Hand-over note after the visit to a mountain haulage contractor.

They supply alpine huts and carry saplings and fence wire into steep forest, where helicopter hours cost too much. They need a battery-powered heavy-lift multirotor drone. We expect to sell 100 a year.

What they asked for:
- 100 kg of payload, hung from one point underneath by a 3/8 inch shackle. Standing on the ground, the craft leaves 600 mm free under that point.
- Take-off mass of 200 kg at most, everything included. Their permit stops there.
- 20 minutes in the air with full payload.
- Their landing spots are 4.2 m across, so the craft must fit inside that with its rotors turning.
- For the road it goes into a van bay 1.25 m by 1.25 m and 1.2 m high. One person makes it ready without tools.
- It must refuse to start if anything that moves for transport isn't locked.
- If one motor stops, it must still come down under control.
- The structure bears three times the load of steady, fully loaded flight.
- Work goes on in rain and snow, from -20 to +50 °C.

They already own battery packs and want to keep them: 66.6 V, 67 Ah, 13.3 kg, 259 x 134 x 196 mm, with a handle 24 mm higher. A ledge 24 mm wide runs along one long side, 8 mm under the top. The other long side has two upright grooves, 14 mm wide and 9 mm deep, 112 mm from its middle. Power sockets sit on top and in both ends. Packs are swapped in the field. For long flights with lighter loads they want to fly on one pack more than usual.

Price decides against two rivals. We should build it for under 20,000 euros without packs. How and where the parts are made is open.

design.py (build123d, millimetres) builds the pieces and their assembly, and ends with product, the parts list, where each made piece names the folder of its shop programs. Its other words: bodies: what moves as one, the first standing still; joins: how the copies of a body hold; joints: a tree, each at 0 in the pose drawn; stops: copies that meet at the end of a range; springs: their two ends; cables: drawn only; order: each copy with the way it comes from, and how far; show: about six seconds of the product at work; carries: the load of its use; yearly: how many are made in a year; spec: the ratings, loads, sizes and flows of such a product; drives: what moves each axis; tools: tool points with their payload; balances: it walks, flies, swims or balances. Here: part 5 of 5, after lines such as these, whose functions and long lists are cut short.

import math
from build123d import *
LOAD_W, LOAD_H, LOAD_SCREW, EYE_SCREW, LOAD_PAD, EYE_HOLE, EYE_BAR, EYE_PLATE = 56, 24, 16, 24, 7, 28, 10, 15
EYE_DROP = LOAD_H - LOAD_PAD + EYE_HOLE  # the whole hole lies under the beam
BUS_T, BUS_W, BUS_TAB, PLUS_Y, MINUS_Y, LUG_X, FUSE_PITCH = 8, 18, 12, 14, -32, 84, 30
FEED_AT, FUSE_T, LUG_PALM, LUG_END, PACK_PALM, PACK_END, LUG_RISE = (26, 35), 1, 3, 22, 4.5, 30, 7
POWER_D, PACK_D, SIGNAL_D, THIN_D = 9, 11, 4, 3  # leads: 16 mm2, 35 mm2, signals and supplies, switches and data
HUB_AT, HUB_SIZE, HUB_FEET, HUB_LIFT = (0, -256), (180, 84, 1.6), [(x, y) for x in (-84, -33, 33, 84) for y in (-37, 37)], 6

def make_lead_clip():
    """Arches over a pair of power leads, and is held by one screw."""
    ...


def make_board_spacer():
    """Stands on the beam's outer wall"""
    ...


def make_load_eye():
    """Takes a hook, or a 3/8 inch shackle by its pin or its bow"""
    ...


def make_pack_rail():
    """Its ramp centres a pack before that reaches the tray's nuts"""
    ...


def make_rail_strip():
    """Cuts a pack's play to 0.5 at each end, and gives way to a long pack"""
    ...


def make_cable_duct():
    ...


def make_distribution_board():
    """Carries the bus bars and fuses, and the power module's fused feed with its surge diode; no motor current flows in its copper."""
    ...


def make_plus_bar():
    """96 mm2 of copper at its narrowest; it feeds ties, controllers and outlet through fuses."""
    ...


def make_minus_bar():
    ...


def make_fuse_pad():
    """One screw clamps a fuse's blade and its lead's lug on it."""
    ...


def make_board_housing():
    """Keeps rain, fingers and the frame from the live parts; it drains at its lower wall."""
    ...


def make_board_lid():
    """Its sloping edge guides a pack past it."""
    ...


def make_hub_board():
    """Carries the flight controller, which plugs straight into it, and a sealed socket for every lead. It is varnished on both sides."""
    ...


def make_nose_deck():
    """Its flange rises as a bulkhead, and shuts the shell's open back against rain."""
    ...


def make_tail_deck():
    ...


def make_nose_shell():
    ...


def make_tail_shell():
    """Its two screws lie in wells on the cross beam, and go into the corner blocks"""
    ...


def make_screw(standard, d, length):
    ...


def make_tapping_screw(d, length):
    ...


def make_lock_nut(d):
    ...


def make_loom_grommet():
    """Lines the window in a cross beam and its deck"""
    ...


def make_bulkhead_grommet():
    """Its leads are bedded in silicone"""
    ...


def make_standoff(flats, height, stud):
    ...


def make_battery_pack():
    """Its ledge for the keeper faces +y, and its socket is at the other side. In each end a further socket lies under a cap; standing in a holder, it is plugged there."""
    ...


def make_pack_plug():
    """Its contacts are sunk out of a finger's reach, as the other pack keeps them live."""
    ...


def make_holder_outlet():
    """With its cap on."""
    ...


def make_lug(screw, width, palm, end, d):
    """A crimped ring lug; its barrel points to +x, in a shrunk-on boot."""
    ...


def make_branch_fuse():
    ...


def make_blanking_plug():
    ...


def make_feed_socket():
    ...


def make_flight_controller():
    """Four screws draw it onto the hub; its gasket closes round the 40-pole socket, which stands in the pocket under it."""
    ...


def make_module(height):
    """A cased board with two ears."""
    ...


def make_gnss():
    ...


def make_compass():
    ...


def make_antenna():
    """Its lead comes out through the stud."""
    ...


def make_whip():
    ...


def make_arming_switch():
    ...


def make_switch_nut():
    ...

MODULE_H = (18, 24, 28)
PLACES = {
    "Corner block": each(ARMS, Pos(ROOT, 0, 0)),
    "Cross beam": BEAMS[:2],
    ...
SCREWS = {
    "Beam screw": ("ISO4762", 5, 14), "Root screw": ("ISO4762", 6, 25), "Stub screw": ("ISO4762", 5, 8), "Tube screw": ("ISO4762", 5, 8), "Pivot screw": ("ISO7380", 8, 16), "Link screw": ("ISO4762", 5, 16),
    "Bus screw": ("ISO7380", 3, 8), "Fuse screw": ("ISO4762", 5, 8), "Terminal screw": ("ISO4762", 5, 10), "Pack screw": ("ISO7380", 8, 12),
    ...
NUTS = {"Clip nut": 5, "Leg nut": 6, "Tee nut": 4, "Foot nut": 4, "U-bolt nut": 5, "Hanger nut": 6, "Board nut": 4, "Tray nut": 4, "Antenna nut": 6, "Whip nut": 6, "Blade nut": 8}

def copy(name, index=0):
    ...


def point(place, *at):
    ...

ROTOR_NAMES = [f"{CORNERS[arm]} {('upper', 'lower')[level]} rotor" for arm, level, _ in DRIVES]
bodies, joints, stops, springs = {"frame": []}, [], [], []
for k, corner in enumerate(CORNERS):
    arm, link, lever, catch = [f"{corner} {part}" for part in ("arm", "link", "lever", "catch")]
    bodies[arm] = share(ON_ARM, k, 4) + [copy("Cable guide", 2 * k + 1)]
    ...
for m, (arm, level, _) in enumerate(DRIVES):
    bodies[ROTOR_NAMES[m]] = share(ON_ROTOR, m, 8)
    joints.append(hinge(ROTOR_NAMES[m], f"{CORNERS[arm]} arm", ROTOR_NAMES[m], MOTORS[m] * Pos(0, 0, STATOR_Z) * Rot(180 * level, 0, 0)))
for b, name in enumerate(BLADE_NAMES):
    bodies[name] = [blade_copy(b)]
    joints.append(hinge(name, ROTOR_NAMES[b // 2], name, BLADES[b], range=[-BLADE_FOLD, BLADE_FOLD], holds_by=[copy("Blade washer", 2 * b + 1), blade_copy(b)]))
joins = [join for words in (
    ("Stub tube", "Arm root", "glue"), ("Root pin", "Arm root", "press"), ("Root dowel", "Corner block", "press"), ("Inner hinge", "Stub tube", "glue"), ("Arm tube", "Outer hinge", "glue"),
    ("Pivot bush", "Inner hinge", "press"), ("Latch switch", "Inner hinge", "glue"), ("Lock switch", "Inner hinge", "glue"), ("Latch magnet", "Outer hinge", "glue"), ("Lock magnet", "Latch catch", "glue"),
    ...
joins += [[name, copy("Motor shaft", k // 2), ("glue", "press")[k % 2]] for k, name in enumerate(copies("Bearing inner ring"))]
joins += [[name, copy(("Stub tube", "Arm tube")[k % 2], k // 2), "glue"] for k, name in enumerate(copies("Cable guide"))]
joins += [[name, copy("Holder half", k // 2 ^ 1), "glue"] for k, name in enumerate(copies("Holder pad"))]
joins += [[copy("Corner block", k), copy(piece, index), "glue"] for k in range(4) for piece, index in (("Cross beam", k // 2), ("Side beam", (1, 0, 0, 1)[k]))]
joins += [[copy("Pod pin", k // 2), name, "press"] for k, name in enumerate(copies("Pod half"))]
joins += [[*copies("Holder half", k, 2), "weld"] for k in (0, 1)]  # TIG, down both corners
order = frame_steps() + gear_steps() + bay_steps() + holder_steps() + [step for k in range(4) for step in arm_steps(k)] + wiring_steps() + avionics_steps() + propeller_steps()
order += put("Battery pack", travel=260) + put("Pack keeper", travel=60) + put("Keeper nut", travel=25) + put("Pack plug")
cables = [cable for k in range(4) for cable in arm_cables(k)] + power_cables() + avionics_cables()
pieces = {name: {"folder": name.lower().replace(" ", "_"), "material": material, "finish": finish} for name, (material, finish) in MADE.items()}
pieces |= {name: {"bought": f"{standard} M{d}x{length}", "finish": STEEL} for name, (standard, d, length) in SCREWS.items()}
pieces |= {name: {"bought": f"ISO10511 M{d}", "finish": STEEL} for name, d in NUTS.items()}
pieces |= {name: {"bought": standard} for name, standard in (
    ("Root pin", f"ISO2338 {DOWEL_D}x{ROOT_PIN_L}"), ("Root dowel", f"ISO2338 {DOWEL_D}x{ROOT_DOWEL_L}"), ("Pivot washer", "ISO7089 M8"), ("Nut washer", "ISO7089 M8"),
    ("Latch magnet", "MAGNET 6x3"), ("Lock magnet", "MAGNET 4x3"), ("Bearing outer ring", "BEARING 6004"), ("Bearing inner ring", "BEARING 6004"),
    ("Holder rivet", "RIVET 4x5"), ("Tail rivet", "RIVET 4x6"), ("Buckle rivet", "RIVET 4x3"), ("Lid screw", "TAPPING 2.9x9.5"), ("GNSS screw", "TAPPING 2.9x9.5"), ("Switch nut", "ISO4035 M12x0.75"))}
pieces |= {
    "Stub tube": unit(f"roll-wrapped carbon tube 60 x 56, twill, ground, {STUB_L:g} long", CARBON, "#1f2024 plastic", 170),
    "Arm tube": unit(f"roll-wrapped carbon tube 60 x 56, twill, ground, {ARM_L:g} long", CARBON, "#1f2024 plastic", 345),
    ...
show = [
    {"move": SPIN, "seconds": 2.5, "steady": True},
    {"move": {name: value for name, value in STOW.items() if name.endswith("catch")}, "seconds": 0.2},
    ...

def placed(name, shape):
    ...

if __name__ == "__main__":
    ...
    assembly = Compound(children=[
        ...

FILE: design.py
        *placed("Load eye", make_load_eye()),  # Load eye
        *placed("Eye screw", make_screw(*SCREWS["Eye screw"])),  # Eye screw
        *placed("Pack rail", make_pack_rail()),  # Pack rail
        *placed("Rail screw", make_screw(*SCREWS["Rail screw"])),  # Rail screw
        *placed("Rail strip", make_rail_strip()),  # Rail strip
        *placed("Cable duct", make_cable_duct()),  # Cable duct
        *placed("Duct screw", make_screw(*SCREWS["Duct screw"])),  # Duct screw
        *placed("Holder outlet", make_holder_outlet()),  # Holder outlet
        *placed("Outlet screw", make_screw(*SCREWS["Outlet screw"])),  # Outlet screw
        *placed("Lead clip", make_lead_clip()),  # Lead clip
        *placed("Lead clip screw", make_screw(*SCREWS["Lead clip screw"])),  # Lead clip screw
        *placed("Battery pack", make_battery_pack()),  # Battery pack
        *placed("Pack plug", make_pack_plug()),  # Pack plug
        *placed("Distribution board", make_distribution_board()),  # Distribution board
        *placed("Plus bar", make_plus_bar()),  # Plus bar
        *placed("Minus bar", make_minus_bar()),  # Minus bar
        *placed("Fuse pad", make_fuse_pad()),  # Fuse pad
        *placed("Bus screw", make_screw(*SCREWS["Bus screw"])),  # Bus screw
        *placed("Feed socket", make_feed_socket()),  # Feed socket
        *placed("Branch fuse", make_branch_fuse()),  # Branch fuse

        *placed("Outlet fuse", make_branch_fuse()),  # Outlet fuse
        *placed("Fuse screw", make_screw(*SCREWS["Fuse screw"])),  # Fuse screw
        *placed("Power terminal", make_lug(5, BUS_TAB, LUG_PALM, LUG_END, POWER_D)),  # Power terminal
        *placed("Terminal screw", make_screw(*SCREWS["Terminal screw"])),  # Terminal screw
        *placed("Pack terminal", make_lug(8, BUS_W - 1, PACK_PALM, PACK_END, PACK_D + 1)),  # Pack terminal
        *placed("Pack screw", make_screw(*SCREWS["Pack screw"])),  # Pack screw
        *placed("Board housing", make_board_housing()),  # Board housing
        *placed("Blanking plug", make_blanking_plug()),  # Blanking plug
        *placed("Board lid", make_board_lid()),  # Board lid
        *placed("Lid screw", make_tapping_screw(2.9, 9.5)),  # Lid screw
        *placed("Loom grommet", make_loom_grommet()),  # Loom grommet
        *placed("Board spacer", make_board_spacer()),  # Board spacer
        *placed("Board bolt", make_screw(*SCREWS["Board bolt"])),  # Board bolt
        *placed("Board nut", make_lock_nut(NUTS["Board nut"])),  # Board nut
        *placed("Nose deck", make_nose_deck()),  # Nose deck
        *placed("Tail deck", make_tail_deck()),  # Tail deck
        *placed("Bulkhead grommet", make_bulkhead_grommet()),  # Bulkhead grommet
        *placed("Flight controller", make_flight_controller()),  # Flight controller
        *placed("Hub standoff", make_standoff(5.5, HUB_LIFT, 4)),  # Hub standoff
        *placed("Hub board", make_hub_board()),  # Hub board
        *placed("RTK receiver", make_module(MODULE_H[0])),  # RTK receiver
        *placed("Radio", make_module(MODULE_H[1])),  # Radio
        *placed("Power module", make_module(MODULE_H[2])),  # Power module
        *placed("Avionics screw", make_screw(*SCREWS["Avionics screw"])),  # Avionics screw
        *placed("Carrier screw", make_screw(*SCREWS["Carrier screw"])),  # Carrier screw
        *placed("Whip antenna", make_whip()),  # Whip antenna
        *placed("Whip nut", make_lock_nut(NUTS["Whip nut"])),  # Whip nut
        *placed("Post screw", make_screw(*SCREWS["Post screw"])),  # Post screw
        *placed("Antenna", make_antenna()),  # Antenna
        *placed("Twin antenna", make_antenna()),  # Twin antenna
        *placed("Antenna nut", make_lock_nut(NUTS["Antenna nut"])),  # Antenna nut
        *placed("Nose shell", make_nose_shell()),  # Nose shell
        *placed("Tail shell", make_tail_shell()),  # Tail shell
        *placed("GNSS receiver", make_gnss()),  # GNSS receiver
        *placed("Compass", make_compass()),  # Compass
        *placed("GNSS screw", make_tapping_screw(2.9, 9.5)),  # GNSS screw
        *placed("Arming switch", make_arming_switch()),  # Arming switch
        *placed("Switch nut", make_switch_nut()),  # Switch nut
        *placed("Tail screw", make_screw(*SCREWS["Tail screw"])),  # Tail screw
    ])

product = {
    "name": "Heavy-lift coaxial quadcopter",
    "yearly": 100,
    "pieces": pieces,
    "bodies": bodies,
    "joins": joins,
    "joints": joints,
    "stops": stops,
    "springs": springs,
    "drives": [{"joint": name, "by": [copy("Stator", m), copy("Magnet ring", m)], "rated": 22, "peak": 35, "speed": 2200 * 6, "brake": False} for m, name in enumerate(ROTOR_NAMES)],
    "tools": [{"on": "Load eye-1", "at": point(PLACES["Load eye"][0], 0, -EYE_DROP, EYE_PLATE / 2), "payload_kg": 100}],
    "balances": True,
    "carries": [{"on": ["Load eye-1"], "newtons": 981}],
    "cables": cables,
    "order": order,
    "show": show,
    "spec": {"grams": 60000 + 2 * 13300, "volts": 66.6},
}
